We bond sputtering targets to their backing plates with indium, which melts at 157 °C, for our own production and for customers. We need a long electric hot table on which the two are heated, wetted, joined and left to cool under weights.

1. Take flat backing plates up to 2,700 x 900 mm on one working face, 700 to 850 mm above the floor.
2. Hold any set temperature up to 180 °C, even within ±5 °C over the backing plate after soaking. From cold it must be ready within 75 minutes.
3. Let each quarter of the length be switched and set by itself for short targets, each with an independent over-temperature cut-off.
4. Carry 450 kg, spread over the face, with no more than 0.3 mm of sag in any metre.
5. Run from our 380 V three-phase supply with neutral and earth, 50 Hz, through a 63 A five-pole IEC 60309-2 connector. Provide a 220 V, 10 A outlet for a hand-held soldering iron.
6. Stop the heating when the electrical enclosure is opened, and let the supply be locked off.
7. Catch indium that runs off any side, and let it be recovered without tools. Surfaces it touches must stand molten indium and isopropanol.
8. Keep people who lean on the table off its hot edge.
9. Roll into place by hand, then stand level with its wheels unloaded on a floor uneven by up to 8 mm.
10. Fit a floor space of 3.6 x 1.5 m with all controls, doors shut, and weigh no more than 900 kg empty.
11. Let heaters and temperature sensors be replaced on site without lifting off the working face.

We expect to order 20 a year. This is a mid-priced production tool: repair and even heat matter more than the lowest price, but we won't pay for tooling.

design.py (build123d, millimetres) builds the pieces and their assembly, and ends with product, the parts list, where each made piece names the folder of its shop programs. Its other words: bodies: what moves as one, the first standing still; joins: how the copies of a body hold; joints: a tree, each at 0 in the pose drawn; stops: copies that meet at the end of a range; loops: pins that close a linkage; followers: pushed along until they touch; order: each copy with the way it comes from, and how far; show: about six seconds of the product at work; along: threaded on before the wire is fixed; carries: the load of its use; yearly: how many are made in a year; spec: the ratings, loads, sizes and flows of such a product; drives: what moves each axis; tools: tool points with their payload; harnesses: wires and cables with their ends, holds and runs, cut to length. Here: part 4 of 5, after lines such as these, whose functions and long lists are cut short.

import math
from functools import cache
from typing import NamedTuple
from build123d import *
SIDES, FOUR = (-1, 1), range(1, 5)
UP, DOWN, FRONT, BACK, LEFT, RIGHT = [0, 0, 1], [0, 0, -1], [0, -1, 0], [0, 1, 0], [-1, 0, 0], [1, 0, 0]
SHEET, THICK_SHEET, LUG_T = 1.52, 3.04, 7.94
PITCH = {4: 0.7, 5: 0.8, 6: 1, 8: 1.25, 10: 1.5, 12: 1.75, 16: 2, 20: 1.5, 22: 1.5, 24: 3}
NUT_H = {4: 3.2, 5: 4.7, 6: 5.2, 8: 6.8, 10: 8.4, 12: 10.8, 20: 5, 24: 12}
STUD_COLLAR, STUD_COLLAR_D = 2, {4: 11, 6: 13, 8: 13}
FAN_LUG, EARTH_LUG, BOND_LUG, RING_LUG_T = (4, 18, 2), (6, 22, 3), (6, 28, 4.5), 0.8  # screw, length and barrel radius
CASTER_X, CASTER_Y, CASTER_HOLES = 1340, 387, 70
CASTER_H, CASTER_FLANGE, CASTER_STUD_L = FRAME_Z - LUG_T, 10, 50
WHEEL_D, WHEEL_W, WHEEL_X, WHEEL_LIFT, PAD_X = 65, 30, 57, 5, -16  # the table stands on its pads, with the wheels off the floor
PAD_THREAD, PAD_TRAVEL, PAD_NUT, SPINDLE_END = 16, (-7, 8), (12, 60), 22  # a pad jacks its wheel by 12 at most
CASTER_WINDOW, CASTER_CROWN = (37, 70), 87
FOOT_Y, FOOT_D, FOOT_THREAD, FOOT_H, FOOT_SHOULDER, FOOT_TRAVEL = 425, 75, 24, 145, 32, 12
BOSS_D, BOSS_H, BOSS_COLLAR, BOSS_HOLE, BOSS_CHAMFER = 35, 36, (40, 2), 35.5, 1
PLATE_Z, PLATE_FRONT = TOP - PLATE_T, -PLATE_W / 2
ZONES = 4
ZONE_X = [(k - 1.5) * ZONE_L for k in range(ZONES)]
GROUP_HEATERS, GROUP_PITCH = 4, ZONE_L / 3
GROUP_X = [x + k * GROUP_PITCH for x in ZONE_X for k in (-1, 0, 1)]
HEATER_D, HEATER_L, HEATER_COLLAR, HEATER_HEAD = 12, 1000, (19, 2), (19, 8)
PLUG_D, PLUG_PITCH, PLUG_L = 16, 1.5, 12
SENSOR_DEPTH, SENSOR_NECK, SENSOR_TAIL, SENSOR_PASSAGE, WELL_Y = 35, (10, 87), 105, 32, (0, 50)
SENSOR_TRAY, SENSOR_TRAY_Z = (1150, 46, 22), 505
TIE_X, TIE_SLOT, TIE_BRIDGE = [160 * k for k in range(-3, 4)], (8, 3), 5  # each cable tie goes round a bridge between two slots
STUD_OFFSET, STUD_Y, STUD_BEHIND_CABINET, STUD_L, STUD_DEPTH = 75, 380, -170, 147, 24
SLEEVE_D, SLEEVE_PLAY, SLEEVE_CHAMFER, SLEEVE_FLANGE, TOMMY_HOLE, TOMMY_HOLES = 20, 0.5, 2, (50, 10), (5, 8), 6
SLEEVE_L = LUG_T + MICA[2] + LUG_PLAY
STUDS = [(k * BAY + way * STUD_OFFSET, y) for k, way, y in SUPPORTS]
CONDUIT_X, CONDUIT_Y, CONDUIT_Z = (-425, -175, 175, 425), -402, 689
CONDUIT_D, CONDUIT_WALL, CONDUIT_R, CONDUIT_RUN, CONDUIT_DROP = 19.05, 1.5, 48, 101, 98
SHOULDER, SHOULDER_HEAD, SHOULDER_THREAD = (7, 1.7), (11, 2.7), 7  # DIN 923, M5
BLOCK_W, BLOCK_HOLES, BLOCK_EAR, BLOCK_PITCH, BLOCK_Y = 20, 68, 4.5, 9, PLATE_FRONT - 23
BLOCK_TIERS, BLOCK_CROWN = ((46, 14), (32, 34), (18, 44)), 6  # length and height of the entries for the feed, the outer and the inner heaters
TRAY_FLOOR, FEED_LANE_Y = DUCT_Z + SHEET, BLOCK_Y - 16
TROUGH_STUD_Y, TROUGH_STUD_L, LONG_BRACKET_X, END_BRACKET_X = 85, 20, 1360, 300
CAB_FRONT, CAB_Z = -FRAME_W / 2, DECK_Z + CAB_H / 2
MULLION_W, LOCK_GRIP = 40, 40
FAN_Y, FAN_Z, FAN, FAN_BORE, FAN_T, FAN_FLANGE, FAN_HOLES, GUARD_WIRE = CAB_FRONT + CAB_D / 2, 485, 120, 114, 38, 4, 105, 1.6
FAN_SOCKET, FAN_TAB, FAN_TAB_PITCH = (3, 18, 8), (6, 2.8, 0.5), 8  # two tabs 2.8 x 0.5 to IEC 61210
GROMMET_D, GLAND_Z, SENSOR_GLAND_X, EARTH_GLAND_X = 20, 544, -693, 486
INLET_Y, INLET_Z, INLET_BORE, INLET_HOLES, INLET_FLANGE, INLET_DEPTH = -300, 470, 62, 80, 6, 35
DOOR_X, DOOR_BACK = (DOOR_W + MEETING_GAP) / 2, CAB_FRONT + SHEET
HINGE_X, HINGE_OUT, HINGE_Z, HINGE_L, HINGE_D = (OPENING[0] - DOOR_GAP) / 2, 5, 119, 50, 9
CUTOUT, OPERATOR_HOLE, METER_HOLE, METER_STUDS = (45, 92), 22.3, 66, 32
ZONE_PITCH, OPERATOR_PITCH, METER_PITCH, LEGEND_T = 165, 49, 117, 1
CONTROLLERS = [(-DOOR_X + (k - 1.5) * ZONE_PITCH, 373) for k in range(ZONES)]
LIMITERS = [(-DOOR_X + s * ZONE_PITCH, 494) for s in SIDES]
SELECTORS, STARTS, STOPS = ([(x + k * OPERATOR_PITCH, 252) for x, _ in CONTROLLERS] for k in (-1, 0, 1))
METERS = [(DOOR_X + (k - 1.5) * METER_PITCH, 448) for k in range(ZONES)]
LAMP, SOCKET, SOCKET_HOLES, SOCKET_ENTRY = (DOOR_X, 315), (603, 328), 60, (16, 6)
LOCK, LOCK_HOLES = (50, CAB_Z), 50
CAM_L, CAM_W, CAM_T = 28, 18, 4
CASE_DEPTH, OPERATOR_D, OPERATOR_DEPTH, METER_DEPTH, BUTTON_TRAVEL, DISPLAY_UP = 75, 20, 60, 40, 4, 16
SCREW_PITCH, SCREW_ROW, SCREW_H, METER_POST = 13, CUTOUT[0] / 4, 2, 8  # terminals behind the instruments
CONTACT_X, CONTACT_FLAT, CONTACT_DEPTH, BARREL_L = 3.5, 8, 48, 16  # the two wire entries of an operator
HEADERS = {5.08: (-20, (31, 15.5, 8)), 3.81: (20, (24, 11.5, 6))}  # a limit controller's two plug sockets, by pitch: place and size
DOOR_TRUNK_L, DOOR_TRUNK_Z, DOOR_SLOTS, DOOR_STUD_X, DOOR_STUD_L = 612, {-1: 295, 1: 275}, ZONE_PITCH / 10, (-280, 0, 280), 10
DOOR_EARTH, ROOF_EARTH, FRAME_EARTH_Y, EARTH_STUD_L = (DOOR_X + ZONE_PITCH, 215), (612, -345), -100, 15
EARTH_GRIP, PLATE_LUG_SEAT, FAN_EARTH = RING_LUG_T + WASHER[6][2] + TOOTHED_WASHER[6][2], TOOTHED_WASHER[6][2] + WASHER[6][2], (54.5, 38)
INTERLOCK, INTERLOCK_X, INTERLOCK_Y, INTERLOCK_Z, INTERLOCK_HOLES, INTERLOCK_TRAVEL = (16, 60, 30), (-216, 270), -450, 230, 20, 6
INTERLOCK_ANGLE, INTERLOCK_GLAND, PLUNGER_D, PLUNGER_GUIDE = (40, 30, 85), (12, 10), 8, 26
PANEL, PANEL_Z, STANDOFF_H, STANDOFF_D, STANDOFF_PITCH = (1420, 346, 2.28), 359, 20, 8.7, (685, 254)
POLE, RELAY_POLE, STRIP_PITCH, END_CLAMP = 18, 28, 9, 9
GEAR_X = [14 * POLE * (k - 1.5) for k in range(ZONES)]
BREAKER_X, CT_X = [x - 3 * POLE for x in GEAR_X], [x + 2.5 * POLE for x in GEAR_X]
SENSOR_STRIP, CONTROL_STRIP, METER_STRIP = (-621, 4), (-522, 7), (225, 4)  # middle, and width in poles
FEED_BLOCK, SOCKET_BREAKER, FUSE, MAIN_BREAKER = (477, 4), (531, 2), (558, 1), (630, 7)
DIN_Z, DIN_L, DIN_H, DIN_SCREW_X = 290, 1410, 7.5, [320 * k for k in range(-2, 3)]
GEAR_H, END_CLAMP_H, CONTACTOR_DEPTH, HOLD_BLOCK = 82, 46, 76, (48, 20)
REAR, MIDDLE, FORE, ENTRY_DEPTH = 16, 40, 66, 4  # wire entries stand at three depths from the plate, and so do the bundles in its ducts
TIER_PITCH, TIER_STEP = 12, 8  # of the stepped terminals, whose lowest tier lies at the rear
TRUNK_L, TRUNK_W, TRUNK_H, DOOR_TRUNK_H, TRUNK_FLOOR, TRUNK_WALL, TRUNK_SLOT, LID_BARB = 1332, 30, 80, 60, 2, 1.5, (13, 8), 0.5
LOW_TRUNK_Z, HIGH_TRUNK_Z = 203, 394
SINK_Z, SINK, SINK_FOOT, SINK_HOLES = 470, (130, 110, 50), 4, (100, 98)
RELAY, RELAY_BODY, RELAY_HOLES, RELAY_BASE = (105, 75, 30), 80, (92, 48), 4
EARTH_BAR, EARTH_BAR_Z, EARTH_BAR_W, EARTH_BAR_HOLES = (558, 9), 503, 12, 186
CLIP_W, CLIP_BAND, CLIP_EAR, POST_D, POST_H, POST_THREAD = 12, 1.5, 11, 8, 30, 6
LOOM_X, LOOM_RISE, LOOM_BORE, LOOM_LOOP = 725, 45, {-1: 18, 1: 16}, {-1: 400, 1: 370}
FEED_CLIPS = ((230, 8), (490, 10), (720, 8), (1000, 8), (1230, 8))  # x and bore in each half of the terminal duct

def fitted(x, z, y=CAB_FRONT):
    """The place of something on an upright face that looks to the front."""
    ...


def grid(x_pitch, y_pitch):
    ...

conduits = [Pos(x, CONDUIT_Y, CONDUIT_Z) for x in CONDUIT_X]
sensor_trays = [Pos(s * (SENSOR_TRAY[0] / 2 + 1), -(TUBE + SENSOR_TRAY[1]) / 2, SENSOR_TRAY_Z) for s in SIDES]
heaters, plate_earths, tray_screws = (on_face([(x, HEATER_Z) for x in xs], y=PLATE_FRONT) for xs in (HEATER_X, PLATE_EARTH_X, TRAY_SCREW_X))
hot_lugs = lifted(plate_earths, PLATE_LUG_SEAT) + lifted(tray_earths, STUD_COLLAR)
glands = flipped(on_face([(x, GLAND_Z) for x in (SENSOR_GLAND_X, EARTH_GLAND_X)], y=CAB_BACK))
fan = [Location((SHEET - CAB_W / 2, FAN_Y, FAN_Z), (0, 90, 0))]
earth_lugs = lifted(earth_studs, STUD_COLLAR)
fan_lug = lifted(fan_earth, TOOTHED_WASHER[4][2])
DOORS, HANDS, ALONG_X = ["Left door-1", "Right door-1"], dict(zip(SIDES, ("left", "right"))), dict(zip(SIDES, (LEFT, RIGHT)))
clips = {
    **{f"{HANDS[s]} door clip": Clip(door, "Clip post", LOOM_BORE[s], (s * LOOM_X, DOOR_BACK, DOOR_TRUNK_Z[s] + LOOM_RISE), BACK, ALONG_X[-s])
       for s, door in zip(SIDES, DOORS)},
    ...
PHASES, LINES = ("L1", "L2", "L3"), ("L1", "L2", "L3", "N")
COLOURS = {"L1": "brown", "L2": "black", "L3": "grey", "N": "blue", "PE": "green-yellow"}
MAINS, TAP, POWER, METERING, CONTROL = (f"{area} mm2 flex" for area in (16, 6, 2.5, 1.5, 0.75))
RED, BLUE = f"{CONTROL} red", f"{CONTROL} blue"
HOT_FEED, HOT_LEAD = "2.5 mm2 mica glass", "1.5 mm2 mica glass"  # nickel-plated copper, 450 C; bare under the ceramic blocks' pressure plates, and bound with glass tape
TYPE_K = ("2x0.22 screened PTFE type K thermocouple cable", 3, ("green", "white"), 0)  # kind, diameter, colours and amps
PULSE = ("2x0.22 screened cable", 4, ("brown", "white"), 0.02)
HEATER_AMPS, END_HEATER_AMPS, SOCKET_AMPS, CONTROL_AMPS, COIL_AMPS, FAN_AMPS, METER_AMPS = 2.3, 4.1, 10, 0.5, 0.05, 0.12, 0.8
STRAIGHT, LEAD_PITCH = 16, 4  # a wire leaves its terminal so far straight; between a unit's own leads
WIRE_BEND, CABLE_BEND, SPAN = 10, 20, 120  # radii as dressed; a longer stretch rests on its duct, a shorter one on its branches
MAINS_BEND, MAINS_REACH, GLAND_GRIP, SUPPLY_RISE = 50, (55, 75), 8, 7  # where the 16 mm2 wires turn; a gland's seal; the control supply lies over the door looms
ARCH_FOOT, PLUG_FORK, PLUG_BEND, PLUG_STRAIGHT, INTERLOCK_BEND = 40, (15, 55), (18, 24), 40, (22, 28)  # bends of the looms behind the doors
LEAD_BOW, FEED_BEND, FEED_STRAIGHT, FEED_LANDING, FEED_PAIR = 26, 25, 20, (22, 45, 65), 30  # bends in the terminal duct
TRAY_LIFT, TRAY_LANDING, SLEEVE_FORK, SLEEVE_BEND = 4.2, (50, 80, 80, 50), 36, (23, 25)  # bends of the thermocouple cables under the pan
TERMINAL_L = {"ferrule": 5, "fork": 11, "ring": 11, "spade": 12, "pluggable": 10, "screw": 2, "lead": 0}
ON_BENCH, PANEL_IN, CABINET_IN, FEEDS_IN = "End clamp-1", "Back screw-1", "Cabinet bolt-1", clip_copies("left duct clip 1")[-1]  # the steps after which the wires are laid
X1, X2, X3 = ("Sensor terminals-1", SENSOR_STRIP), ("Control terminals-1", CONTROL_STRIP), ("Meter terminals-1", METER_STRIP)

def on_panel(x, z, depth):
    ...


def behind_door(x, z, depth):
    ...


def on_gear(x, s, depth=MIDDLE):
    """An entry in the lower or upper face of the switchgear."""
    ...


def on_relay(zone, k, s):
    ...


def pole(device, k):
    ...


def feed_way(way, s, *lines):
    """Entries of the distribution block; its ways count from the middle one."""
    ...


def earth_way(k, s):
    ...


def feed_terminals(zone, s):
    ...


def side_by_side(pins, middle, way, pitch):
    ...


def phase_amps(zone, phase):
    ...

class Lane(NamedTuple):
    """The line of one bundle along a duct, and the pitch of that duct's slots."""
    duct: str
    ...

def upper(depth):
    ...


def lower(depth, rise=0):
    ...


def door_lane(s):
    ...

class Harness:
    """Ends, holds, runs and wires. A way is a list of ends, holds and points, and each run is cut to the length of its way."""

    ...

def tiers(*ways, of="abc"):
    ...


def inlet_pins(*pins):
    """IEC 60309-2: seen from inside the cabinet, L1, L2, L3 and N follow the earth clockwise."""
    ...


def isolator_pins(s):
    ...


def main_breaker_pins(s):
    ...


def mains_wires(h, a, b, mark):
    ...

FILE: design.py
def inlet_link():
    h = Harness("Inlet link", "Isolator nut-1")
    a, b = h.end("inlet", "Supply inlet-1", LEFT, inlet_pins(*LINES)), h.end("isolator", "Isolator switch-1", LEFT, isolator_pins(1))
    turn = h.ahead(b, MAINS_REACH[0])
    h.run(a, Vector(turn.X, INLET_Y, h.spot(a).Z), turn, b, cover="ties")
    return mains_wires(h, a, b, "0")


def incomer():
    h = Harness("Incomer", PANEL_IN)
    a, b = h.end("isolator", "Isolator switch-1", LEFT, isolator_pins(-1)), h.end("breaker", "Main breaker-1", UP, main_breaker_pins(1))
    clip = h.clip("mains clip")
    x, y, _ = h.spot(clip)
    h.run(a, h.ahead(a, MAINS_REACH[1]), Vector(x, y - MAINS_BEND, INLET_Z), Vector(x, y, INLET_Z), clip, cover="ties")
    h.run(clip, b)
    return mains_wires(h, a, b, "1")


def main_link():
    h = Harness("Main link", ON_BENCH)
    a, b = h.end("breaker", "Main breaker-1", DOWN, main_breaker_pins(-1)), h.end("block", "Distribution block-1", DOWN, feed_way(0, -1, *LINES))
    lane = lower(MIDDLE)
    h.run(a, lane.at(h.spot(a).X), lane.at(h.spot(b).X), h.ahead(b), b, duct=lane.duct)
    return mains_wires(h, a, b, "")


def bonds():
    """The supply's earth, the cabinet and the frame each have a way of their own on the earth bar."""
    supply, roof, frame = Harness("Supply earth", PANEL_IN), Harness("Cabinet bond", PANEL_IN), Harness("Frame bond", "Earth nut-4")
    bar, far = supply.end("bar", "Earth bar-1", DOWN, earth_way(8, -1)), supply.end("far", "Supply inlet-1", LEFT, inlet_pins("PE"))
    supply.run(bar, on_panel(pole(EARTH_BAR, 8), supply.spot(far).Z, REAR), supply.ahead(far, 2 * STRAIGHT), far)
    bar, far = roof.end("bar", "Earth bar-1", UP, earth_way(7, 1)), roof.lug("far", "Earth stud-3", "Bond lug-1", earth_lugs[2], BOND_LUG)
    roof.run(bar, on_panel(pole(EARTH_BAR, 7), roof.spot(far).Z, REAR), far)
    bar, far = frame.end("bar", "Earth bar-1", UP, earth_way(0, 1)), frame.lug("far", "Earth stud-4", "Bond lug-2", earth_lugs[3], BOND_LUG)
    gland = frame.hold("gland", (glands[1] * Pos(0, 0, GLAND_GRIP)).position, BACK, by="Earth gland-1")
    frame.run(bar, on_panel(EARTH_GLAND_X, GLAND_Z, REAR), gland, frame.spot(gland) + (0, 2 * STRAIGHT, 0), frame.ahead(far), far)
    for h in (supply, roof, frame):
        h.wire("PE", f"{MAINS} {COLOURS['PE']}", 0, *[f"{name}.{next(iter(end.get('pins', '1')))}" for name, end in h.ends.items()])
        yield h


def distribution():
    """From the block to the breakers and the fuse, in the middle of the upper duct."""
    h, lane, ways = Harness("Distribution", ON_BENCH), upper(MIDDLE), []
    for zone, n in enumerate(FOUR):
        block = h.end(f"block {n}", "Distribution block-1", UP, feed_way(2 * zone - 3, 1, *PHASES))
        breaker = h.end(f"breaker {n}", f"Zone breaker-{n}", UP, side_by_side(PHASES, on_gear(BREAKER_X[zone], 1), RIGHT, POLE))
        ways += [h.drop(block, lane, -1), h.drop(breaker, lane, 1)]
        for phase in PHASES:
            h.wire(phase, f"{TAP} {COLOURS[phase]}", phase_amps(zone, phase), f"{block}.{phase}", f"{breaker}.{phase}")
    h.trunk(lane.duct, *ways)
    block = h.end("block 5", "Distribution block-1", UP, feed_way(0, 1, "L2", "L3", "N"))
    ways = [[block, h.ahead(block), lane.at(FEED_BLOCK[0])]]
    for line, on, x, amps in (("L2", "Socket breaker-1", pole(SOCKET_BREAKER, 0), SOCKET_AMPS), ("N", "Socket breaker-1", pole(SOCKET_BREAKER, 1), SOCKET_AMPS),
                              ("L3", "Control fuse-1", FUSE[0], CONTROL_AMPS)):
        ways.append(h.drop(h.end(f"tap {line}", on, UP, {line: on_gear(x, 1)}), lane, -1))
        h.wire(line, f"{TAP} {COLOURS[line]}", amps, f"{block}.{line}", f"tap {line}.{line}")
    h.trunk(lane.duct, *ways)
    return h


def zone_links(zone):
    """Single wires: breaker to contactor through the lower duct, L3 by way of the current transformer; contactor to relay across the upper duct."""
    n, h = zone + 1, Harness(f"Zone {zone + 1} links", ON_BENCH)

    def link(net, phase, *way):
        h.run(*way)
        h.wire(f"Z{n}{net}", f"{POWER} {COLOURS[phase]}", phase_amps(zone, phase), f"{way[0]}.{phase}", f"{way[-1]}.{phase}")

    for k, phase in enumerate(PHASES):
        x, relay = GEAR_X[zone] + (k - 1) * POLE, on_relay(zone, k, -1)
        stops = [h.end(f"breaker {2 * k + 2}", f"Zone breaker-{n}", DOWN, {phase: on_gear(BREAKER_X[zone] + (k - 1) * POLE, -1)}),
                 *[h.end(f"transformer P{j + 1}", f"Current transformer-{n}", DOWN, {phase: on_gear(pole((CT_X[zone], 2), j), -1)}) for j in (0, 1) if phase == "L3"],
                 h.end(f"contactor {2 * k + 1}", f"Contactor-{n}", DOWN, {phase: on_gear(x, -1, FORE)})]
        for mark, a, b in zip("QT", stops[::2], stops[1::2]):
            link(f"{mark}{k + 1}", phase, a, *[h.ahead(end, DIN_Z - GEAR_H / 2 - LOW_TRUNK_Z) for end in (a, b)], b)
        a = h.end(f"contactor {2 * k + 2}", f"Contactor-{n}", UP, {phase: on_gear(x, 1, FORE)})
        b = h.end(f"relay {2 * k + 1}", f"Solid-state relay-{n}", DOWN, {phase: relay})
        link(f"K{k + 1}", phase, a, on_panel(x, HIGH_TRUNK_Z + TRUNK_W / 2, FORE), h.ahead(b, WIRE_BEND), b)
    return h


def control_supply():
    h, lane = Harness("Control supply", ON_BENCH), lower(REAR + TIER_PITCH, SUPPLY_RISE)
    h.end("fuse", "Control fuse-1", DOWN, {"2": on_gear(FUSE[0], -1)})
    h.end("block", "Distribution block-1", DOWN, feed_way(-3, -1, "N"))
    h.strip(X3, -1, "8b", "8c")
    h.trunk(lane.duct, *[h.drop(end, lane, s) for end, s in zip(h.ends, (-1, -1, 1))])
    h.wire("LC", f"{METERING} red", CONTROL_AMPS, "fuse.2", "X3:8.8c")
    h.wire("N", f"{POWER} blue", CONTROL_AMPS, "block.N", "X3:8.8b")
    return h


def panel_loom():
    """At the rear of the upper duct: coils, holding contacts, relay inputs, meter circuits, and the zones' neutrals and earths."""
    h, lane = Harness("Panel loom", ON_BENCH), upper(REAR)
    for way in (1, 3):
        h.strip(X2, 1, *tiers(way, way + 1))
        h.strip(X2, 1, *tiers(way + 4, way + 5, of="bc"))
        h.strip(X3, 1, *tiers(way, way + 1, of="bc"))
    h.strip(X2, 1, *tiers(9), "10b")
    h.strip(X3, 1, "7a", "8b", "8c")
    for zone, (n, x) in enumerate(zip(FOUR, GEAR_X)):
        h.end(f"coil {n}", f"Contactor-{n}", UP, side_by_side(("A1", "A2"), on_gear(x, 1, REAR), RIGHT, STRIP_PITCH))
        h.end(f"block {n}", "Distribution block-1", UP, feed_way(2 * zone - 3, 1, "N"))
        h.end(f"feed {n}", f"Feed terminals-{n}", DOWN, feed_terminals(zone, -1))
    for k in range(1, 7):
        h.end(f"bar {k}", "Earth bar-1", DOWN, earth_way(k, -1))
    ways = [h.drop(end, lane, 1 if end.startswith(("X2", "feed")) else -1) for end in h.ends]
    for zone, (n, x) in enumerate(zip(FOUR, GEAR_X)):
        pair, front, gap = n - zone % 2, CONTACTOR_DEPTH + HOLD_BLOCK[1] / 2, HIGH_TRUNK_Z - TRUNK_W - WIRE_BEND / 2
        hold = h.end(f"hold {n}", f"Contactor-{n}", UP, side_by_side(("13", "14"), on_panel(x + POLE / 2, DIN_Z + HOLD_BLOCK[0] / 2, front), RIGHT, STRIP_PITCH))
        ways.append([hold, on_panel(x + POLE / 2, gap, front), on_panel(x + POLE / 2, gap, MIDDLE), on_panel(x + POLE, gap + WIRE_BEND, REAR), *lane.sweep(x + POLE, -1)])
        meter = h.end(f"transformer {n}", f"Current transformer-{n}", UP, side_by_side(("S1", "S2"), on_gear(CT_X[zone], 1, REAR), RIGHT, POLE))
        ways.append([meter, h.ahead(meter, 2 * WIRE_BEND), on_panel(x + 3 * POLE, gap + WIRE_BEND, REAR), *lane.sweep(x + 3 * POLE, 1 if x < METER_STRIP[0] else -1)])
        relay = h.end(f"relay {n}", f"Solid-state relay-{n}", LEFT, side_by_side(("free", "A2", "A1"), on_panel(x - RELAY_BODY / 2, SINK_Z, FORE), UP, STRIP_PITCH))
        beside = x - 4 * POLE
        ways.append([relay, on_panel(beside, SINK_Z, FORE), *lane.sweep(beside, -1)])
        h.wire(f"HOLD{n}", RED, COIL_AMPS, f"X2:{pair + 4}.{n + 4}c", f"{hold}.13")
        h.wire(f"COIL{n}", RED, COIL_AMPS, f"X2:{pair + 4}.{n + 4}b", f"coil {n}.A1", f"{hold}.14")
        h.wire(f"M{n}S1", f"{METERING} white", METER_AMPS, f"{meter}.S1", f"X3:{pair}.{n}c")
        h.wire(f"M{n}S2", f"{METERING} violet", METER_AMPS, f"{meter}.S2", f"X3:{pair}.{n}b")
        h.wire("N", f"{POWER} blue", phase_amps(zone, "L3"), f"block {n}.N", f"feed {n}.N")
        h.wire("PE", f"{POWER} {COLOURS['PE']}", 0, f"bar {n}.{n + 1}", f"feed {n}.PE")
        h.screened(f"P{n}", PULSE, f"X2:{pair}", tiers(n), relay, ("free", "A2", "A1"))
    h.trunk(lane.duct, *ways)
    h.wire("LC", RED, CONTROL_AMPS, "X3:7.8c", "X2:9.9c")
    h.wire("N", BLUE, CONTROL_AMPS, "X3:7.8b", "X2:9.9b")
    h.wire("N", BLUE, ZONES * COIL_AMPS, "X2:9.10b", *[f"coil {n}.A2" for n in FOUR])
    h.wire("PE", f"{POWER} {COLOURS['PE']}", 0, "bar 5.6", "X2:9.9a")
    h.wire("PE", f"{POWER} {COLOURS['PE']}", 0, "bar 6.7", "X3:7.7a")
    return h


def door_loom(s):
    """The part that crosses the hinge: in spiral wrap from the door's duct, over a free arch between two clips, into the panel's lower duct."""
    n, inner, outer = SIDES.index(s) + 1, lower(REAR), door_lane(s)
    h = Harness(f"{HANDS[s].capitalize()} door loom", f"Earth nut-{n}")
    door, back = h.clip(f"{HANDS[s]} door clip"), h.clip(f"{HANDS[s]} back clip", after=PANEL_IN)
    leaves, enters = h.fork(outer.at(s * (DOOR_X + DOOR_TRUNK_L / 2))), h.fork(inner.at(s * (TRUNK_L + POLE) / 2))
    h.run(leaves, outer.at(s * LOOM_X), door, cover="spiral")
    crown = h.spot(door).Z + LOOM_LOOP[s] / 5
    arch = [[s * LOOM_X, round(y), round(crown)] for y in (h.spot(door).Y + ARCH_FOOT, h.spot(back).Y - ARCH_FOOT)]
    h.runs.append({"via": [door, LOOM_LOOP[s], *arch, back], "cover": "spiral"})
    h.run(back, inner.at(s * LOOM_X), enters, cover="spiral")
    earth = h.lug("earth", f"Earth stud-{n}", f"Earth lug-{n}", earth_lugs[n - 1], EARTH_LUG)
    return h, [[leaves], [earth, h.ahead(earth, STRAIGHT / 2), *outer.sweep(s * DOOR_EARTH[0], s)]], [[enters]]


def operator_pins(place, pins, s=1):
    x, z = place
    return side_by_side(pins, (x, CAB_FRONT - LEGEND_T + CONTACT_DEPTH, z + s * CONTACT_FLAT), RIGHT, 2 * CONTACT_X)


def left_door_loom():
    (h, door_ways, panel_ways), outer, inner = door_loom(-1), door_lane(-1), lower(REAR)
    for n, (x, z) in enumerate(LIMITERS, 1):
        clip = h.clip(f"riser clip {n}")
        fork = h.fork(Vector(x, CAB_FRONT + CASE_DEPTH + PLUG_FORK[0], z - PLUG_FORK[1]), (0, 0.6, 0.8))
        for name, (pitch, (off, _)) in zip(("limiter", "limit input"), HEADERS.items()):
            plug = f"{name} {n}"
            h.ends[plug] = {"on": f"Limit controller-{n}", "by": f"pluggable {pitch} 6", "at": [x + off, CAB_FRONT + CASE_DEPTH, z], "out": BACK, "row": LEFT}
            h.run(plug, h.ahead(plug, PLUG_STRAIGHT), h.spot(fork) + (off / 4, *PLUG_BEND), fork)
        h.run(fork, h.spot(clip) + (0, 0, CABLE_BEND), clip, cover="spiral")
        door_ways.append([clip, *outer.sweep(x, -1)])
    for way in (1, 3):
        h.strip(X2, -1, *tiers(way, way + 1), after=PANEL_IN)
        h.strip(X2, -1, *tiers(way + 4, way + 5, of="bc"), after=PANEL_IN)
    for way in (1, 3, 5, 7):
        h.strip(X1, -1, *tiers(way, way + 1), after=PANEL_IN)
    h.strip(X2, -1, *tiers(14), after=PANEL_IN)
    panel_ways += [h.drop(end, inner, -1) for end in h.ends if end.startswith("X")]
    for zone, (n, (x, z)) in enumerate(zip(FOUR, CONTROLLERS)):
        for name, places, pins, s in (("Selector", SELECTORS, ("13", "14"), 1), ("Start", STARTS, ("13", "14"), -1), ("Stop", STOPS, ("11", "12"), -1)):
            door_ways.append(h.drop(h.end(f"{name.lower()} {n}", f"{name} switch-{n}", UP, operator_pins(places[zone], pins)), outer, s))
        for s, name, pins in ((-1, "supply", ("L", "N")), (1, "signals", ("T+", "T-", "free1", "P+", "P-", "free2"))):
            screws = {pin: Vector(x + s * SCREW_ROW, CAB_FRONT + CASE_DEPTH + SCREW_H, z + (2.5 - k) * SCREW_PITCH) for k, pin in enumerate(pins)}
            end = h.end(f"{name} {n}", f"Controller-{n}", ALONG_X[s], screws, "fork M3", row=BACK)
            door_ways.append([end, h.ahead(end, 3 * DOOR_SLOTS - SCREW_ROW), *outer.sweep(x + s * 3 * DOOR_SLOTS, -s)])
        pair, limiter, channel = n - zone % 2, zone // 2 + 1, zone % 2
        h.wire(f"ON{n}", RED, 2 * COIL_AMPS, f"selector {n}.14", f"supply {n}.L", f"limiter {limiter}.{2 * channel + 3}")
        h.wire(f"COOL{n}", RED, COIL_AMPS, f"limiter {limiter}.{2 * channel + 4}", f"stop {n}.11")
        h.wire(f"HOLD{n}", RED, COIL_AMPS, f"stop {n}.12", f"start {n}.13", f"X2:{pair + 4}.{n + 4}c")
        h.wire(f"COIL{n}", RED, COIL_AMPS, f"start {n}.14", f"X2:{pair + 4}.{n + 4}b")
        h.screened(f"P{n}", PULSE, f"X2:{pair}", tiers(n), f"signals {n}", ("free2", "P-", "P+"))
        h.screened(f"TC{n}", TYPE_K, f"X1:{2 * n - 1}", tiers(2 * n - 1), f"signals {n}", ("free1", "T-", "T+"))
        h.screened(f"TL{n}", TYPE_K, f"X1:{2 * n - 1}", tiers(2 * n), f"limit input {limiter}", [str(3 * channel + k) for k in (3, 2, 1)])
    h.trunk(outer.duct, *door_ways)
    h.trunk(inner.duct, *panel_ways)
    h.wire("LS", RED, CONTROL_AMPS, "X2:14.14c", "selector 1.13", "limiter 1.1", "selector 2.13", "selector 3.13", "limiter 2.1", "selector 4.13")
    h.wire("N", BLUE, CONTROL_AMPS, "X2:14.14b", "supply 1.N", "limiter 1.2", "supply 2.N", "supply 3.N", "limiter 2.2", "supply 4.N")
    h.wire("PE", f"{POWER} {COLOURS['PE']}", 0, "X2:14.14a", "earth.1")
    return h


def right_door_loom():
    (h, door_ways, panel_ways), outer, inner = door_loom(1), door_lane(1), lower(REAR)
    ends = [*[h.strip(X3, -1, *tiers(way, way + 1, of="bc"), after=PANEL_IN) for way in (1, 3)], h.strip(X3, -1, *tiers(5), "6a", after=PANEL_IN),
            *[h.end(f"breaker {pin}", "Socket breaker-1", DOWN, {pin: on_gear(pole(SOCKET_BREAKER, k), -1)}, after=PANEL_IN) for k, pin in enumerate("LN")]]
    panel_ways += [h.drop(end, inner, 1) for end in ends]
    for zone, (n, (x, z)) in enumerate(zip(FOUR, METERS)):
        posts = side_by_side(("S1", "S2"), (x, CAB_FRONT + METER_DEPTH + METER_POST, z), RIGHT, METER_STUDS)
        meter = h.end(f"meter {n}", f"Ammeter-{n}", DOWN, posts, "ring M4", row=BACK)
        door_ways.append([meter, h.ahead(meter, METER_HOLE), *outer.sweep(x, 1)])
        h.wire(f"M{n}S1", f"{METERING} white", METER_AMPS, f"X3:{n - zone % 2}.{n}c", f"{meter}.S1")
        h.wire(f"M{n}S2", f"{METERING} violet", METER_AMPS, f"X3:{n - zone % 2}.{n}b", f"{meter}.S2")
    door_ways.append(h.drop(h.end("lamp", "Power lamp-1", DOWN, operator_pins(LAMP, ("X1", "X2"), -1)), outer, 1))
    mouth = fitted(*SOCKET) * Pos(0, 0, -SOCKET_ENTRY[1])
    socket = h.end("socket", "Socket-1", BACK, {pin: (mouth * Rot(0, 0, 120 * k) * Pos(0, 2.5)).position for k, pin in enumerate(("PE", "L", "N"))}, "screw")
    door_ways.append([socket, behind_door(*SOCKET, MIDDLE), *outer.sweep(SOCKET[0], 1)])
    h.trunk(outer.duct, *door_ways)
    h.trunk(inner.duct, *panel_ways)
    h.wire("LC", RED, 0.01, "X3:5.5c", "lamp.X1")
    h.wire("N", BLUE, 0.01, "X3:5.5b", "lamp.X2")
    h.wire("SL", f"{POWER} {COLOURS['L2']}", SOCKET_AMPS, "breaker L.L", "socket.L")
    h.wire("SN", f"{POWER} {COLOURS['N']}", SOCKET_AMPS, "breaker N.N", "socket.N")
    h.wire("PE", f"{POWER} {COLOURS['PE']}", 0, "X3:5.6a", "socket.PE")
    h.wire("PE", f"{POWER} {COLOURS['PE']}", 0, "X3:5.5a", "earth.1")
    return h


def interlock_cables():
    """Each switch's own cable goes along the floor, and up into the lower duct."""
    h, lane = Harness("Interlocks", PANEL_IN), lower(REAR + TIER_PITCH)
    ways = [h.drop(h.strip(X2, -1, "10c", "11c", "12c", "13c"), lane, 1)]
    for n, x, cores in zip(FOUR, INTERLOCK_X, ((("LD", "12c"), ("LS", "13c")), (("LC", "10c"), ("LD", "11c")))):
        gland = Vector(x, INTERLOCK_Y + INTERLOCK[1] / 2 + INTERLOCK_GLAND[1], INTERLOCK_Z)
        switch, clip = h.end(f"switch {n}", f"Interlock switch-{n}", BACK, {"13": gland, "14": gland}, "lead"), h.clip(f"floor clip {n}")
        h.cables.append({"kind": "2x0.75 cable", "from": switch, "to": "X2:10",
                         "cores": [[net, pin, way, colour, CONTROL_AMPS] for (net, way), pin, colour in zip(cores, ("13", "14"), ("brown", "black"))]})
        h.run(switch, h.ahead(switch, INTERLOCK_BEND[0]), h.spot(clip) - (0, INTERLOCK_BEND[1], 0), clip)
        ways.append([clip, on_panel(x, h.spot(clip).Z, FORE), *lane.sweep(x, -1)])
    h.trunk(lane.duct, *ways)
    return h


def fan_wires():
    """Sleeved down the left wall, and under the door's loom into the lower duct."""
    h, lane = Harness("Fan", PANEL_IN), lower(MIDDLE)
    motor = h.end("motor", "Fan frame-1", DOWN, side_by_side(("L", "N"), (fan[0] * Pos(FAN / 2 + FAN_TAB[0], 0, FAN_T / 2)).position, BACK, FAN_TAB_PITCH), "spade 2.8")
    earth, strip = h.lug("earth", "Fan frame-1", "Fan earth lug-1", fan_lug[0], FAN_LUG), h.strip(X2, -1, *tiers(9))
    high, low = h.clip("fan clip 1"), h.clip("fan clip 2")
    fork, enters = h.fork(h.spot(high) + (0, 0, STRAIGHT), UP), h.fork(lane.at(-TRUNK_L / 2))
    for end in (motor, earth):
        h.run(end, h.ahead(end, TERMINAL_L["spade"] + WIRE_BEND), fork)
    x, y, _ = h.spot(low)
    h.run(fork, high, low, Vector(x, y, LOW_TRUNK_Z), lane.at(-LOOM_X - STRAIGHT), enters, cover="sleeve")
    h.run(*h.drop(strip, lane, -1), enters, duct=lane.duct)
    h.wire("LC", RED, FAN_AMPS, f"{strip}.9c", "motor.L")
    h.wire("N", BLUE, FAN_AMPS, f"{strip}.9b", "motor.N")
    h.wire("PE", f"{CONTROL} {COLOURS['PE']}", 0, f"{strip}.9a", "earth.1")
    return h


def block_pins(n, s, k, *pins):
    """Entries at one end of a ceramic block's tier; the live pole lies in front."""
    length, z = BLOCK_TIERS[k]
    both = side_by_side(("L", "N"), (GROUP_X[n - 1] + s * length / 2, BLOCK_Y, TRAY_FLOOR + z), BACK, BLOCK_PITCH)
    return {pin: both[pin] for pin in pins}


def heater_leads(zone):
    """Each heater's own two leads bow forward, so that the plate can grow, and go down to an entry each."""
    h = Harness(f"Zone {zone + 1} heater leads", FEEDS_IN)
    names = ["End heater-1", *[f"Cartridge heater-{n}" for n in range(1, len(heaters) - 1)], "End heater-2"]
    for k in range(3 * GROUP_HEATERS * zone, 3 * GROUP_HEATERS * (zone + 1)):
        n, place = k // GROUP_HEATERS + 1, k % GROUP_HEATERS
        s, head = SIDES[place // 2], (heaters[k] * Pos(0, 0, HEATER_COLLAR[1] + HEATER_HEAD[1])).position
        heater = h.end(f"heater {k + 1}", names[k], FRONT, side_by_side(("L", "N"), head, ALONG_X[-s], LEAD_PITCH), "lead")
        block = h.end(f"block {k + 1}", f"Ceramic block-{n}", ALONG_X[s], block_pins(n, s, 2 if place in (1, 2) else 1, "L", "N"), "screw", row=[0, -s, 0])
        h.run(heater, h.ahead(heater, LEAD_BOW), Vector(head.X, BLOCK_Y, h.spot(block).Z), block)
        for pin, net in (("L", f"Z{zone + 1}H{zone_blocks(zone).index(n) + 1}"), ("N", "N")):
            h.wire(net, f"{HOT_LEAD} white", END_HEATER_AMPS if "End" in names[k] else HEATER_AMPS, f"{heater}.{pin}", f"{block}.{pin}")
    return h


def zone_blocks(zone):
    """The numbers of the blocks for L1, L2 and L3, from the middle of the plate outward."""
    return sorted(range(3 * zone + 1, 3 * zone + 4), key=lambda n: abs(GROUP_X[n - 1]))


def zone_feed(zone):
    """From relay and feed terminals under the roof, through the conduit and along the tray's floor. The neutral passes through each block to the next."""
    n, s, inner, conduit = zone + 1, SIDES[zone // 2], zone in (1, 2), conduits[zone].position
    h, lane = Harness(f"Zone {n} feed", "Lead sleeve-1"), Lane(None, Vector(0, FEED_LANE_Y, TRAY_FLOOR + CLIP_BAND + 4))
    relay = h.end("relay", f"Solid-state relay-{n}", UP, {phase: on_relay(zone, k, 1) for k, phase in enumerate(PHASES)})
    terminals, clip = h.end("terminals", f"Feed terminals-{n}", UP, feed_terminals(zone, 1)), h.clip(f"roof clip {n}")
    ins = [h.end(f"block {b} in", f"Ceramic block-{b}", ALONG_X[-s], block_pins(b, -s, 0, "L", "N"), "screw") for b in zone_blocks(zone)]
    outs = [h.end(f"block {b} out", f"Ceramic block-{b}", ALONG_X[s], block_pins(b, s, 0, "N"), "screw") for b in zone_blocks(zone)[:2]]
    lug = (0 if s > 0 else 2) + (0 if inner else 1)
    earth = h.lug("earth", "Hot plate-1" if s > 0 else f"Tray earth stud-{lug - 1}", f"Nickel earth lug-{lug + 1}", hot_lugs[lug], EARTH_LUG)

    def landing(end, along=FEED_LANDING[1]):
        return [end, h.ahead(end, FEED_STRAIGHT), lane.at(h.ahead(end, along).X)]

    fork = h.fork(h.spot(clip) + (0, STRAIGHT, 0), BACK)
    for end in (relay, terminals):
        h.run(end, h.ahead(end, h.spot(clip).Z - h.spot(end).Z), h.spot(fork) + (0, STRAIGHT, 0), fork)
    elbow = [conduit + Vector(0, CONDUIT_R, 0).rotate(Axis.X, angle) - (0, CONDUIT_R, CONDUIT_R) for angle in range(0, 91, 15)]
    rise, mouth = [fork, clip, Vector(conduit.X, CONDUIT_Y, h.spot(clip).Z), *elbow], Vector(conduit.X, FEED_LANE_Y, CONDUIT_Z)
    if inner:  # the first block lies inward of the conduit, and the last pair passes behind the outer zone's feed
        split, pair = h.fork(mouth + (0, STRAIGHT, 0), BACK), h.fork(h.ahead(outs[1], 2 * STRAIGHT))
        h.run(*rise, split, mouth, lane.at(conduit.X - s * FEED_BEND), *landing(ins[0], FEED_LANDING[0])[::-1])
        h.run(outs[1], pair, h.ahead(ins[2], FEED_PAIR), ins[2])
        ways = [[split, mouth, lane.at(conduit.X + s * FEED_BEND)], landing(outs[0], FEED_LANDING[2]), landing(ins[1]),
                [pair, lane.at(h.ahead(outs[1], WIRE_BEND).X)]]
    else:
        ways = [[*rise, mouth, lane.at(conduit.X + s * FEED_PAIR)], *map(landing, ins + outs)]
    turn = h.ahead(earth, h.spot(earth).Z - lane.middle.Z if s > 0 else WIRE_BEND)
    holds = [[h.clip(f"{HANDS[s]} duct clip {k}", after=FEEDS_IN)] for k, (x, _) in enumerate(FEED_CLIPS, 1) if (x < max(CONDUIT_X)) == inner]
    h.trunk(None, *ways, *holds, [earth, turn, lane.at(turn.X - s * FEED_BEND)])
    for k, (phase, end) in enumerate(zip(PHASES, ins), 1):
        h.wire(f"Z{n}H{k}", f"{HOT_FEED} {COLOURS[phase]}", phase_amps(zone, phase), f"relay.{phase}", f"{end}.L")
    for a, b in zip([terminals, *outs], ins):
        h.wire("N", f"{HOT_FEED} {COLOURS['N']}", phase_amps(zone, "L3"), f"{a}.N", f"{b}.N")
    h.wire("PE", f"{HOT_FEED} {COLOURS['PE']}", 0, "terminals.PE", "earth.1")
    return h

def sensor_cables():
    """The thermocouples' own cables: tied in the trays, then sleeved through the gland and across the upper duct."""
    h, lane = Harness("Thermocouples", CABINET_IN), upper(REAR + TIER_PITCH)
    tray, ways = Lane(None, Vector(0, sensor_trays[0].position.Y, SENSOR_TRAY_Z + SHEET + TRAY_LIFT)), []
    for n, x, landing in zip(FOUR, ZONE_X, TRAY_LANDING):
        fork, strip = h.fork(Vector(x, WELL_Y[0] - CABLE_BEND, GLAND_Z + CABLE_BEND), BACK), h.strip(X1, 1, *tiers(2 * n - 1, 2 * n))
        for k, (net, y) in enumerate(zip(("TC", "TL"), WELL_Y)):
            tail = Vector(x, y, PLATE_Z - SENSOR_TAIL)
            sensor = h.end(f"{net}{n}", f"Thermocouple-{k * ZONES + n}", DOWN, dict.fromkeys(("screen", "-", "+"), tail), "lead")
            h.screened(sensor, TYPE_K, strip, tiers(2 * n - 1 + k), sensor, ("screen", "-", "+"))
            h.run(sensor, Vector(x, y, h.spot(fork).Z), fork)
        ways.append([fork, Vector(x, tray.middle.Y, h.spot(fork).Z), tray.at(x + math.copysign(landing, SENSOR_GLAND_X - x))])
    for n, place in enumerate(sensor_trays, 1):
        ways += [[h.hold(f"tie {n}{letter}", tray.at(place.position.X + x), RIGHT, tie=f"Sensor tray-{n}")] for letter, x in zip("abcdefg", TIE_X)]
    sleeve = h.fork(Vector(SENSOR_GLAND_X, tray.middle.Y - SLEEVE_FORK, GLAND_Z), BACK)
    left, right = ([way for way in ways if s * h.spot(way[-1]).X > 0] for s in SIDES)
    for s in SIDES:
        rise = [sleeve, h.spot(sleeve) + (0, SLEEVE_BEND[1], 0), tray.at(SENSOR_GLAND_X + s * SLEEVE_BEND[0])]
        h.trunk(None, rise, *[way for way in left if s * (h.spot(way[-1]).X - SENSOR_GLAND_X) > 0])
    h.run("tie 1g", tray.middle + (0, 0, 2 * TRAY_LIFT), "tie 2a", cover="sleeve")  # bowed clear of the seam between the trays
    h.trunk(None, *right)
    gland, clip = h.hold("gland", (glands[0] * Pos(0, 0, GLAND_GRIP)).position, BACK, by="Sensor gland-1"), h.clip("sensor clip")
    h.run(sleeve, gland, Vector(SENSOR_GLAND_X, h.spot(clip).Y, GLAND_Z), clip, cover="sleeve")
    h.trunk(lane.duct, [clip, h.spot(clip) - (0, 0, CABLE_BEND), lane.at(SENSOR_GLAND_X)], *[h.drop(end, lane, -1) for end in h.ends if end.startswith("X")])
    return h


# Supply, on 16 mm2: 380 V three-phase, neutral and earth, 47 A with the socket.
# It passes inlet (nets 0L), isolator (1L) and a 63 A main breaker with a 30 mA trip to the distribution block (L), whose taps of 6 mm2 lie in the duct.
# Each zone, 6 kW and 9.1 A, on 2.5 mm2: 16 A breaker (ZQ), contactor (ZK), solid-state relay (ZH), three ceramic blocks with four heaters each, in star.
# The two outer zones have 6.4 kW: their third phase feeds the end heater, and carries 10.9 A.
# Each zone's third phase passes its current transformer (ZT), whose 1 A pair (M) drives the ammeter.
# Control, 220 V and 0.5 A on 0.75 mm2: the 4 A fuse (LC) feeds fan and lamp, and by the right (LD) and left door's interlock (LS) the limit controllers and selectors.
# A selector (ON) feeds its controller, and by limit contact (COOL), stop button (HOLD) and start button (COIL) its contactor, whose holding contact bridges the start button.
# Each zone has a thermocouple for its controller (TC), which pulses the relay with 12 V (P), and one for its limit channel (TL), set to 230 C.
# The socket (SL, SN) has a 10 A residual-current breaker. Plate and terminal tray (twice each), frame, cabinet, doors, fan and socket are wired to the earth bar.
# Bridges on the control terminals X2: 9b to 14b (N), 9c and 10c (LC), 11c and 12c (LD), 13c and 14c (LS).
# Bridges on the meter terminals X3: 5b to 8b (N), 5c to 8c (LC), and 1b to 4b with the earth, for the transformers' secondaries.
harnesses = [
    inlet_link(), incomer(), main_link(), *bonds(), distribution(), *map(zone_links, range(ZONES)), control_supply(), panel_loom(),
    left_door_loom(), right_door_loom(), interlock_cables(), fan_wires(), *map(zone_feed, range(ZONES)), *map(heater_leads, range(ZONES)), sensor_cables(),
]


# ---------------------------------------------------------------- product

FRAME_PAINT, CABINET_PAINT, BRUSHED = "#3a3c42 paint", "#e9e9df paint", "stainless steel"
HEATERS, PROPS = len(heaters[1:-1]), len(STUDS)


def named(name, last, first=1):
    return [f"{name}-{n}" for n in range(first, last + 1)]


def made(material, finish, *names, **more):
    return {name: {"folder": name.lower().replace(" ", "_"), "material": material, "finish": finish, **more} for name in names}


def standard(size, *names, **more):
    return {name: {"bought": size, **more} for name in names}


def bought(what, material, finish, grams, **more):
    return {"bought": what, "material": material, "finish": finish, "grams": grams, **more}


def thread(male, d, start, end, at=(0, 0), pitch=None):
    return {"male": male, "d": d, "pitch": pitch or PITCH[d], "from": [*at, start], "to": [*at, end]}


def joined(how, some, *others):
    return [[a, b, how] for a in some for b in others]


def paired(how, some, others):
    return [[a, b, how] for a, b in zip(some, others)]


def twice(names):
    return [name for name in names for _ in SIDES]


def put(names, way=None, travel=None, **more):
    step = {"put": [names] if isinstance(names, str) else names, **more}
    return {**step, "from": way, "travel": travel} if way else step


def group(name, *steps):
    return {"group": name, "steps": list(steps)}


def joint(name, kind, on, place, **more):
    return {"name": name, "type": kind, "on": on, "moves": name, "at": list(place.position), "axis": list(place.z_axis.direction), **more}


CASTER = "levelling caster, 500 kg, nylon wheel 65, lift 12 on an M16 steel spindle, plate 94 with four M10 on 70"
CONTROLLER = "PID temperature controller 48 x 96, 220 V 5 W, type K input, 12 V pulse output"
SELECTOR = "selector switch 22 mm, two positions, 220 V 6 A"
START = "push button switch 22 mm, green, normally open, 220 V 6 A"
STOP = "latching stop button switch 22 mm, red, normally closed, 220 V 6 A"
AMMETER = "moving-iron panel ammeter 80 x 80, 15/1 A, 0.5 VA"
CABINET_LOCK = "keyed quarter-turn cabinet lock 28 x 86"
DOOR_SWITCH = "door interlock switch, sprung plunger, 220 V 5 A, with 2 m of cable"
AXIAL_FAN = "axial fan 120 x 38 with shaded-pole motor, 220 V 20 W"
ISOLATOR = "rotary main switch, four poles, 380 V 63 A, red on yellow, takes a padlock"
STAINLESS = {"material": "stainless steel 304", "finish": BRUSHED}
BARREL = [thread(True, 22, 0, -BARREL_L)]

pieces = {
    **made("mild steel S235", FRAME_PAINT, "Long rail", "End rail", "Cross member", "Cabinet bearer", "Foot bearer", "Caster rail", "Post",
           "Caster plate", "Slide lug", "Guide lug", "Fixed lug", "Trough bracket", "Lead conduit", "Conduit collar"),
    **made("mild steel S235", FRAME_PAINT, "Foot boss", threads=[thread(False, FOOT_THREAD, -BOSS_COLLAR[1], BOSS_H)]),
    **made("steel DC01", FRAME_PAINT, "Insulation pan", "Sensor tray"),
    **made("stainless steel 303", BRUSHED, "Slide sleeve", threads=[thread(False, 12, -SLEEVE_L, SLEEVE_FLANGE[1])]),
    **made("silicone", "#b5452f rubber", "Cover gasket"),
    **made("ceramic fibre board", "white ceramic", "Middle insulation", "End insulation"),
    **made("aluminium 6061-T6", "aluminium", "Hot plate"),
    **made("aluminium 6063-T6", "aluminium", "Heat sink"),
    **made("stainless steel 304", BRUSHED, "Terminal tray", "Terminal cover", "Cover end",
           "Long trough", "End trough", "Trough cap", "Rating plate"),
    **made("steel DC01", CABINET_PAINT, "Cabinet floor", "Cabinet roof", "Left side", "Right side", "Jamb plate", "Mullion", "Cabinet back",
           "Left door", "Right door", "Door lip", "Door stop", "Lock keeper", "Interlock bracket", "Stay hanger", "Stay rail"),
    **made("brass C360", "brass", "Stay bush"),
    **made("galvanised steel DX51D", "zinc steel", "Mounting plate", "Stay arm"),
    **standard(f"ROD M10x{CASTER_STUD_L}", "Caster stud"),
    **standard("ISO4017 M8x20", "Cabinet bolt"),
    **standard("ISO4017 M6x16", "Plate earth screw", **STAINLESS),
    **standard("ISO7089 M6", "Plate earth washer", **STAINLESS),
    **standard("ISO4032 M6", "Tray earth nut", **STAINLESS),
    **standard("ISO7045 M4x6", "Cover screw", "Fan earth screw", "Clip screw", **STAINLESS),
    **standard("ISO7045 M4x8", "Block screw", "Filter screw"),
    **standard("ISO7045 M4x10", "Socket screw", "Panel screw"),
    **standard("ISO7045 M4x12", "Relay screw", "Fan screw"),
    **standard("ISO7045 M4x20", "Interlock screw"),
    **standard("ISO7045 M5x10", "Back screw", "Cam screw", "Stay screw"),
    **standard("ISO7045 M5x16", "Inlet screw", "Isolator screw"),
    **standard("ISO7045 M6x12", "Standoff screw"),
    **standard(f"ROD M12x{STUD_L}", "Support stud"),
    **standard("ISO4032 M4", "Meter nut", "Tie nut"),
    **standard("ISO4032 M5", "Inlet nut", "Isolator nut"),
    **standard("ISO4032 M6", "Earth nut", "Door nut"),
    **standard("ISO4032 M10", "Caster nut"),
    **standard("ISO4032 M12", "Jam nut", "Keeper nut"),
    **standard("ISO4035 M24", "Foot lock nut"),
    **standard("DIN315 M8", "Wing nut"),
    **standard("ISO7089 M4", "Tie washer"),
    **standard("ISO7089 M6", "Earth washer"),
    **standard("ISO7089 M10", "Caster washer"),
    **standard("CLINCH M4", "Cover nut", "Block nut", "Clip nut", material="stainless steel 17-4PH", finish=BRUSHED),  # hardened, the type made for stainless sheet
    **standard("CLINCH M4", "Interlock nut", "Filter nut"),
    **standard("CLINCH M5", "Back nut", "Stay nut"),
    **standard(f"STANDOFF M6x{STANDOFF_H}", "Standoff"),
    **standard(f"ISO2338 4x{HINGE_L}", "Hinge pin"),
    **standard("RIVET 3x2.28", "Rivet"),
    "Tray screw": bought("shoulder screw DIN 923 M5, shoulder 7 x 1.7, stainless", "stainless steel 304", BRUSHED, 4,
                         threads=[thread(True, 5, -SHOULDER[1], -SHOULDER[1] - SHOULDER_THREAD)]),
    "Lower washer": bought("extra large washer ISO 7094, 13.5 x 44 x 4", "steel", "zinc steel", 43),
    "Mica washer": bought("rigid mica washer 20.2 x 50 x 3", "mica sheet", "#b9a98a plastic", 11),
    "Cabinet washer": bought("heavy washer DIN 6340, 8.4 x 23 x 4", "steel C45", "blackened steel", 11),
    "Serrated washer": bought("serrated lock washer DIN 6798 A, 6.4, stainless", "stainless spring steel 301", BRUSHED, 0.3),
    "Conical washer": bought("conical lock washer DIN 6796, 6.4 x 14 x 1.5, stainless, as tightened flat", "stainless spring steel 301", BRUSHED, 1.4),
    **{name: bought("serrated lock washer DIN 6798 A, 4.3, stainless", "stainless spring steel 301", BRUSHED, 0.1)
       for name in ("Cover washer", "Fan earth washer", "Clip washer")},
    "Trough stud": bought("flanged weld stud M8 x 20, stainless", "stainless steel 304", BRUSHED, 9, threads=[thread(True, 8, -STUD_COLLAR, -TROUGH_STUD_L)]),
    "Trough washer": bought("extra large washer ISO 7094, 9 x 28 x 3", "steel", "zinc steel", 13),
    "Tray earth stud": bought("flanged earthing weld stud M6 x 15, stainless", "stainless steel 304", BRUSHED, 5, threads=[thread(True, 6, -STUD_COLLAR, -EARTH_STUD_L)]),
    "Earth stud": bought("flanged earthing weld stud M6 x 15", "mild steel S235", "steel", 5, threads=[thread(True, 6, -STUD_COLLAR, -EARTH_STUD_L)]),
    "Earth lock washer": bought("toothed lock washer DIN 6797 A, 6.4", "spring steel", "zinc steel", 0.3),
    "Tie stud": bought("flanged weld stud M4 x 10", "mild steel S235", "steel", 2, threads=[thread(True, 4, -STUD_COLLAR, -DOOR_STUD_L)]),
    "Clip post": bought("flanged weld post 8 x 30, tapped M4", "mild steel S235", "steel", 12, threads=[thread(False, 4, POST_H - POST_THREAD, POST_H)]),
    "Clip pillar": bought("hexagon spacer M4 x 30, male and female", "steel", "zinc steel", 13,
                          threads=[thread(True, 4, 0, -POST_THREAD), thread(False, 4, POST_H - POST_THREAD, POST_H)]),
    **{f"Cable clip {bore}": bought(f"P-clip for a bundle of {bore}, stainless band 12 with silicone lining, 260 C", "stainless steel 304", BRUSHED, bore / 2 + 2)
       for bore in sorted({clip.bore for clip in clips.values()})},
    "Door stud": bought("flanged weld stud M6 x 10", "mild steel S235", "steel", 4, threads=[thread(True, 6, -STUD_COLLAR, -DOOR_STUD_L)]),
    "Door washer": bought("large washer ISO 7093, 6.4 x 18 x 1.6", "steel", "zinc steel", 3),
    "Cabinet weld nut": bought("hexagon weld nut M8", "mild steel S235", "steel", 5, threads=[thread(False, 8, 0, NUT_H[8])]),
    "Caster flange": bought(CASTER, "steel", "zinc steel", 750,
                            threads=[thread(False, 10, CASTER_H - CASTER_FLANGE, CASTER_H, at) for at in grid(CASTER_HOLES, CASTER_HOLES)]),
    "Caster housing": bought(CASTER, "aluminium", "#ebe8d8 paint", 700, threads=[thread(True, PAD_THREAD, CASTER_WINDOW[1], SPINDLE_END, (PAD_X, 0))]),
    "Caster wheel": bought(CASTER, "PA6", "black plastic", 110),
    "Caster pad": bought(CASTER, "PA6", "black plastic", 260, threads=[thread(False, PAD_THREAD, *PAD_NUT)]),
    "Levelling foot": bought("levelling foot M24, base 75", "stainless steel 304", BRUSHED, 950, threads=[thread(True, FOOT_THREAD, FOOT_SHOULDER, FOOT_H)]),
    **{name: bought(f"swaged cartridge heater 12 x 1000, 220 V {watts} W, wound 42/22/36% in thirds from the head, plug M16 x 1.5, glass-fibre leads",
                    "stainless steel 304", BRUSHED, 550, threads=[thread(True, PLUG_D, 0, -PLUG_L, pitch=PLUG_PITCH)])
       for name, watts in (("Cartridge heater", 500), ("End heater", 900))},
    "Nickel earth lug": bought("nickel ring terminal M6, 2.5 mm2, 650 C", "nickel alloy 200", "steel", 3),
    "Fan earth lug": bought("tinned copper ring terminal M4", "copper", "steel", 1),
    "Earth lug": bought("tinned copper ring terminal M6, 2.5 mm2", "copper", "steel", 3),
    "Bond lug": bought("tinned copper tube terminal M6, 16 mm2", "copper", "steel", 6),
    "Thermocouple": bought("spring-loaded type K thermocouple, ungrounded, M8 on a neck of 87, with 3 m of screened PTFE cable", "stainless steel 304", BRUSHED, 60,
                           threads=[thread(True, 8, 0, 10)]),
    "Ceramic block": bought("steatite terminal block, two poles of six ways with pressure plates, 380 V 57 A", "ceramic steatite", "white plastic", 95),
    "Seam tape": bought("polyimide tape, adhesive along one edge, 260 C", "polyimide film", "#d98a45 plastic", 55),
    **{f"{side} end tape": bought("self-adhesive polyimide tape, 260 C", "polyimide film", "#d98a45 plastic", 2) for side in ("Left", "Right")},
    "Edge seal": bought("closed-cell silicone sponge strip 8 x 6, 260 C, 3 m", "silicone foam", "#b5452f rubber", 45),
    "Warning sign": bought("self-adhesive warning sign, triangle 120", "aluminium", "#f2dc1e paint", 9),
    "Lead sleeve": bought("silicone-coated glass-fibre sleeving hose 14.6 x 0.7, 215 long", "silicone", "#b5452f rubber", 9, flexible=True),
    "Grommet": bought("rubber grommet for a hole of 20", "rubber EPDM", "black rubber", 2),
    "Sensor gland": bought("cable gland M20, clamps 6 to 12", "PA6", "black plastic", 12, threads=[thread(True, 20, 0, -8)]),
    "Earth gland": bought("cable gland M20, clamps 5 to 9", "PA6", "black plastic", 12, threads=[thread(True, 20, 0, -8)]),
    "Gland nut": bought("gland lock nut M20", "PA6", "black plastic", 2, threads=[thread(False, 20, 0, NUT_H[20])]),
    "Door seal": bought("self-adhesive soft EPDM foam strip 10 x 6, 10 kPa at 40%, 3.8 m", "foam", "black rubber", 35),
    "Mullion seal": bought("self-adhesive soft EPDM foam strip 8 x 3.5, 10 kPa at 40%, 0.32 m", "foam", "black rubber", 3),
    "Filter housing": bought("cabinet air filter 150, surface housing", "ABS V0", "#c4c8c2 plastic", 55),
    "Filter grille": bought("cabinet air filter 150, snap-on grille", "ABS V0", "#c4c8c2 plastic", 50),
    "Filter mat": bought("filter mat G3, 148 x 148 x 10", "foam", "white plastic", 5),
    "Hinge frame leaf": bought("weld-on cabinet hinge 50, frame leaf", "mild steel S235", CABINET_PAINT, 17),
    "Hinge door leaf": bought("weld-on cabinet hinge 50, door leaf", "mild steel S235", CABINET_PAINT, 16),
    "Controller": bought(CONTROLLER, "PC-ABS V0", "#c4c8c2 plastic", 190),
    "Controller display": bought(CONTROLLER, "PC", "#3f7cab plastic", 10, inside="#4a2a2c plastic"),
    "Limit controller": bought("two-channel temperature limit cut-out 96 x 48, 220 V 5 W, hand reset", "PC-ABS V0", "black plastic", 220),
    "Panel clip": bought("panel mounting clip for a 45 x 92 case", "PA6", "white plastic", 12),
    "Legend plate": bought("legend plate for a 22 mm operator", "ABS", "white plastic", 1),
    "Selector switch": bought(SELECTOR, "PA6 V0", "chrome", 40, threads=BARREL),
    "Selector knob": bought(SELECTOR, "PA6 V0", "black plastic", 6),
    "Start switch": bought(START, "PA6 V0", "#0a8f68 plastic", 35, threads=BARREL),
    "Start button": bought(START, "PC", "#10c48e plastic", 5),
    "Stop switch": bought(STOP, "PA6 V0", "#a81e38 plastic", 35, threads=BARREL),
    "Stop button": bought(STOP, "PC", "#d62a48 plastic", 8),
    "Interlock switch": bought(DOOR_SWITCH, "PA6 V0", "#2a62a8 plastic", 45),
    "Interlock plunger": bought(DOOR_SWITCH, "acetal (POM)", "black plastic", 2),
    "Power lamp": bought("LED pilot lamp 22 mm, yellow, 220 V 1 W", "PC", "#f5d018 plastic", 20, threads=BARREL),
    "Ring nut": bought("panel ring nut M22", "PA6", "black plastic", 2, threads=[thread(False, 22, 0, -6)]),
    "Ammeter": bought(AMMETER, "ABS V0", "#26282a plastic", 190, threads=[thread(True, 4, 0, -12, (s * METER_STUDS, s * METER_STUDS)) for s in SIDES]),
    "Ammeter dial": bought(AMMETER, "aluminium", "#eef3f8 paint", 9),
    "Ammeter glass": bought(AMMETER, "PC", "clear", 3),
    "Socket": bought("surface socket outlet 86 x 86, 220 V 10 A", "PC V0", "white plastic", 130, threads=[thread(False, 4, 0, 11, (s * SOCKET_HOLES / 2, 0)) for s in SIDES]),
    "Lock body": bought(CABINET_LOCK, "zinc", "chrome", 130, threads=[thread(True, 22, 0, -20, (0, s * LOCK_HOLES / 2)) for s in SIDES]),
    "Lock handle": bought(CABINET_LOCK, "zinc", "chrome", 55, threads=[thread(False, 5, -LOCK_GRIP - CAM_T, 13 - LOCK_GRIP - CAM_T)]),
    "Lock cam": bought("lock cam 28, square 8", "steel", "zinc steel", 16),
    "Fan frame": bought(AXIAL_FAN, "aluminium", "black paint", 380,
                        threads=[*[thread(False, 4, z, z + FAN_FLANGE, at) for z in (0, FAN_T - FAN_FLANGE) for at in grid(FAN_HOLES, FAN_HOLES)],
                                 thread(False, 4, FAN_T - FAN_FLANGE, FAN_T, FAN_EARTH)]),
    "Fan rotor": bought(AXIAL_FAN, "PBT-GF30 V0", "black plastic", 120),
    "Fan guard": bought("wire finger guard 120", "steel", "chrome", 35),
    "Supply inlet": bought("appliance inlet IEC 60309, 380 V 63 A, five poles", "PA6 V0", "#c0281e plastic", 520),
    "Isolator switch": bought(ISOLATOR, "PA6 V0", "#f2dc1e plastic", 380),
    "Isolator handle": bought(ISOLATOR, "PA6 V0", "#c0281e plastic", 30),
    "DIN rail": bought("DIN rail 35 x 7.5, 1410 long", "steel", "zinc steel", 495),
    "End clamp": bought("end stop for a 35 mm rail", "PA6 V0", "grey plastic", 12),
    "Trunking": bought("slotted wiring duct 30 x 80, 1332 long", "PVC", "grey plastic", 315),
    "Trunking lid": bought("snap-on lid for a wiring duct of 30, 1332 long", "PVC", "grey plastic", 110),
    "Door trunking": bought("slotted wiring duct 30 x 60, 612 long", "PVC", "grey plastic", 125),
    "Door trunking lid": bought("snap-on lid for a wiring duct of 30, 612 long", "PVC", "grey plastic", 50),
    "Main breaker": bought("residual-current circuit breaker with overcurrent trip, four poles, 380 V 63 A, 30 mA", "PA6 V0", "white plastic", 750),
    "Zone breaker": bought("circuit breaker, three poles, 380 V 16 A", "PA6 V0", "white plastic", 340),
    "Socket breaker": bought("residual-current circuit breaker, 220 V 10 A, 30 mA", "PA6 V0", "white plastic", 200),
    "Control fuse": bought("rail fuse holder with fuse 10 x 38, 220 V 4 A", "PA6 V0", "white plastic", 70),
    "Contactor": bought("contactor, three poles and a holding contact, 380 V 25 A, coil 220 V", "PA6 V0", "dark grey plastic", 360),
    "Distribution block": bought("distribution terminal block, four poles of seven ways, 380 V 100 A", "PA6 V0", "grey plastic", 330),
    "Sensor terminals": bought("rail terminal block for type K cable, 8 three-deck ways with earth foot", "PA6 V0", "#4f8f5a plastic", 210),
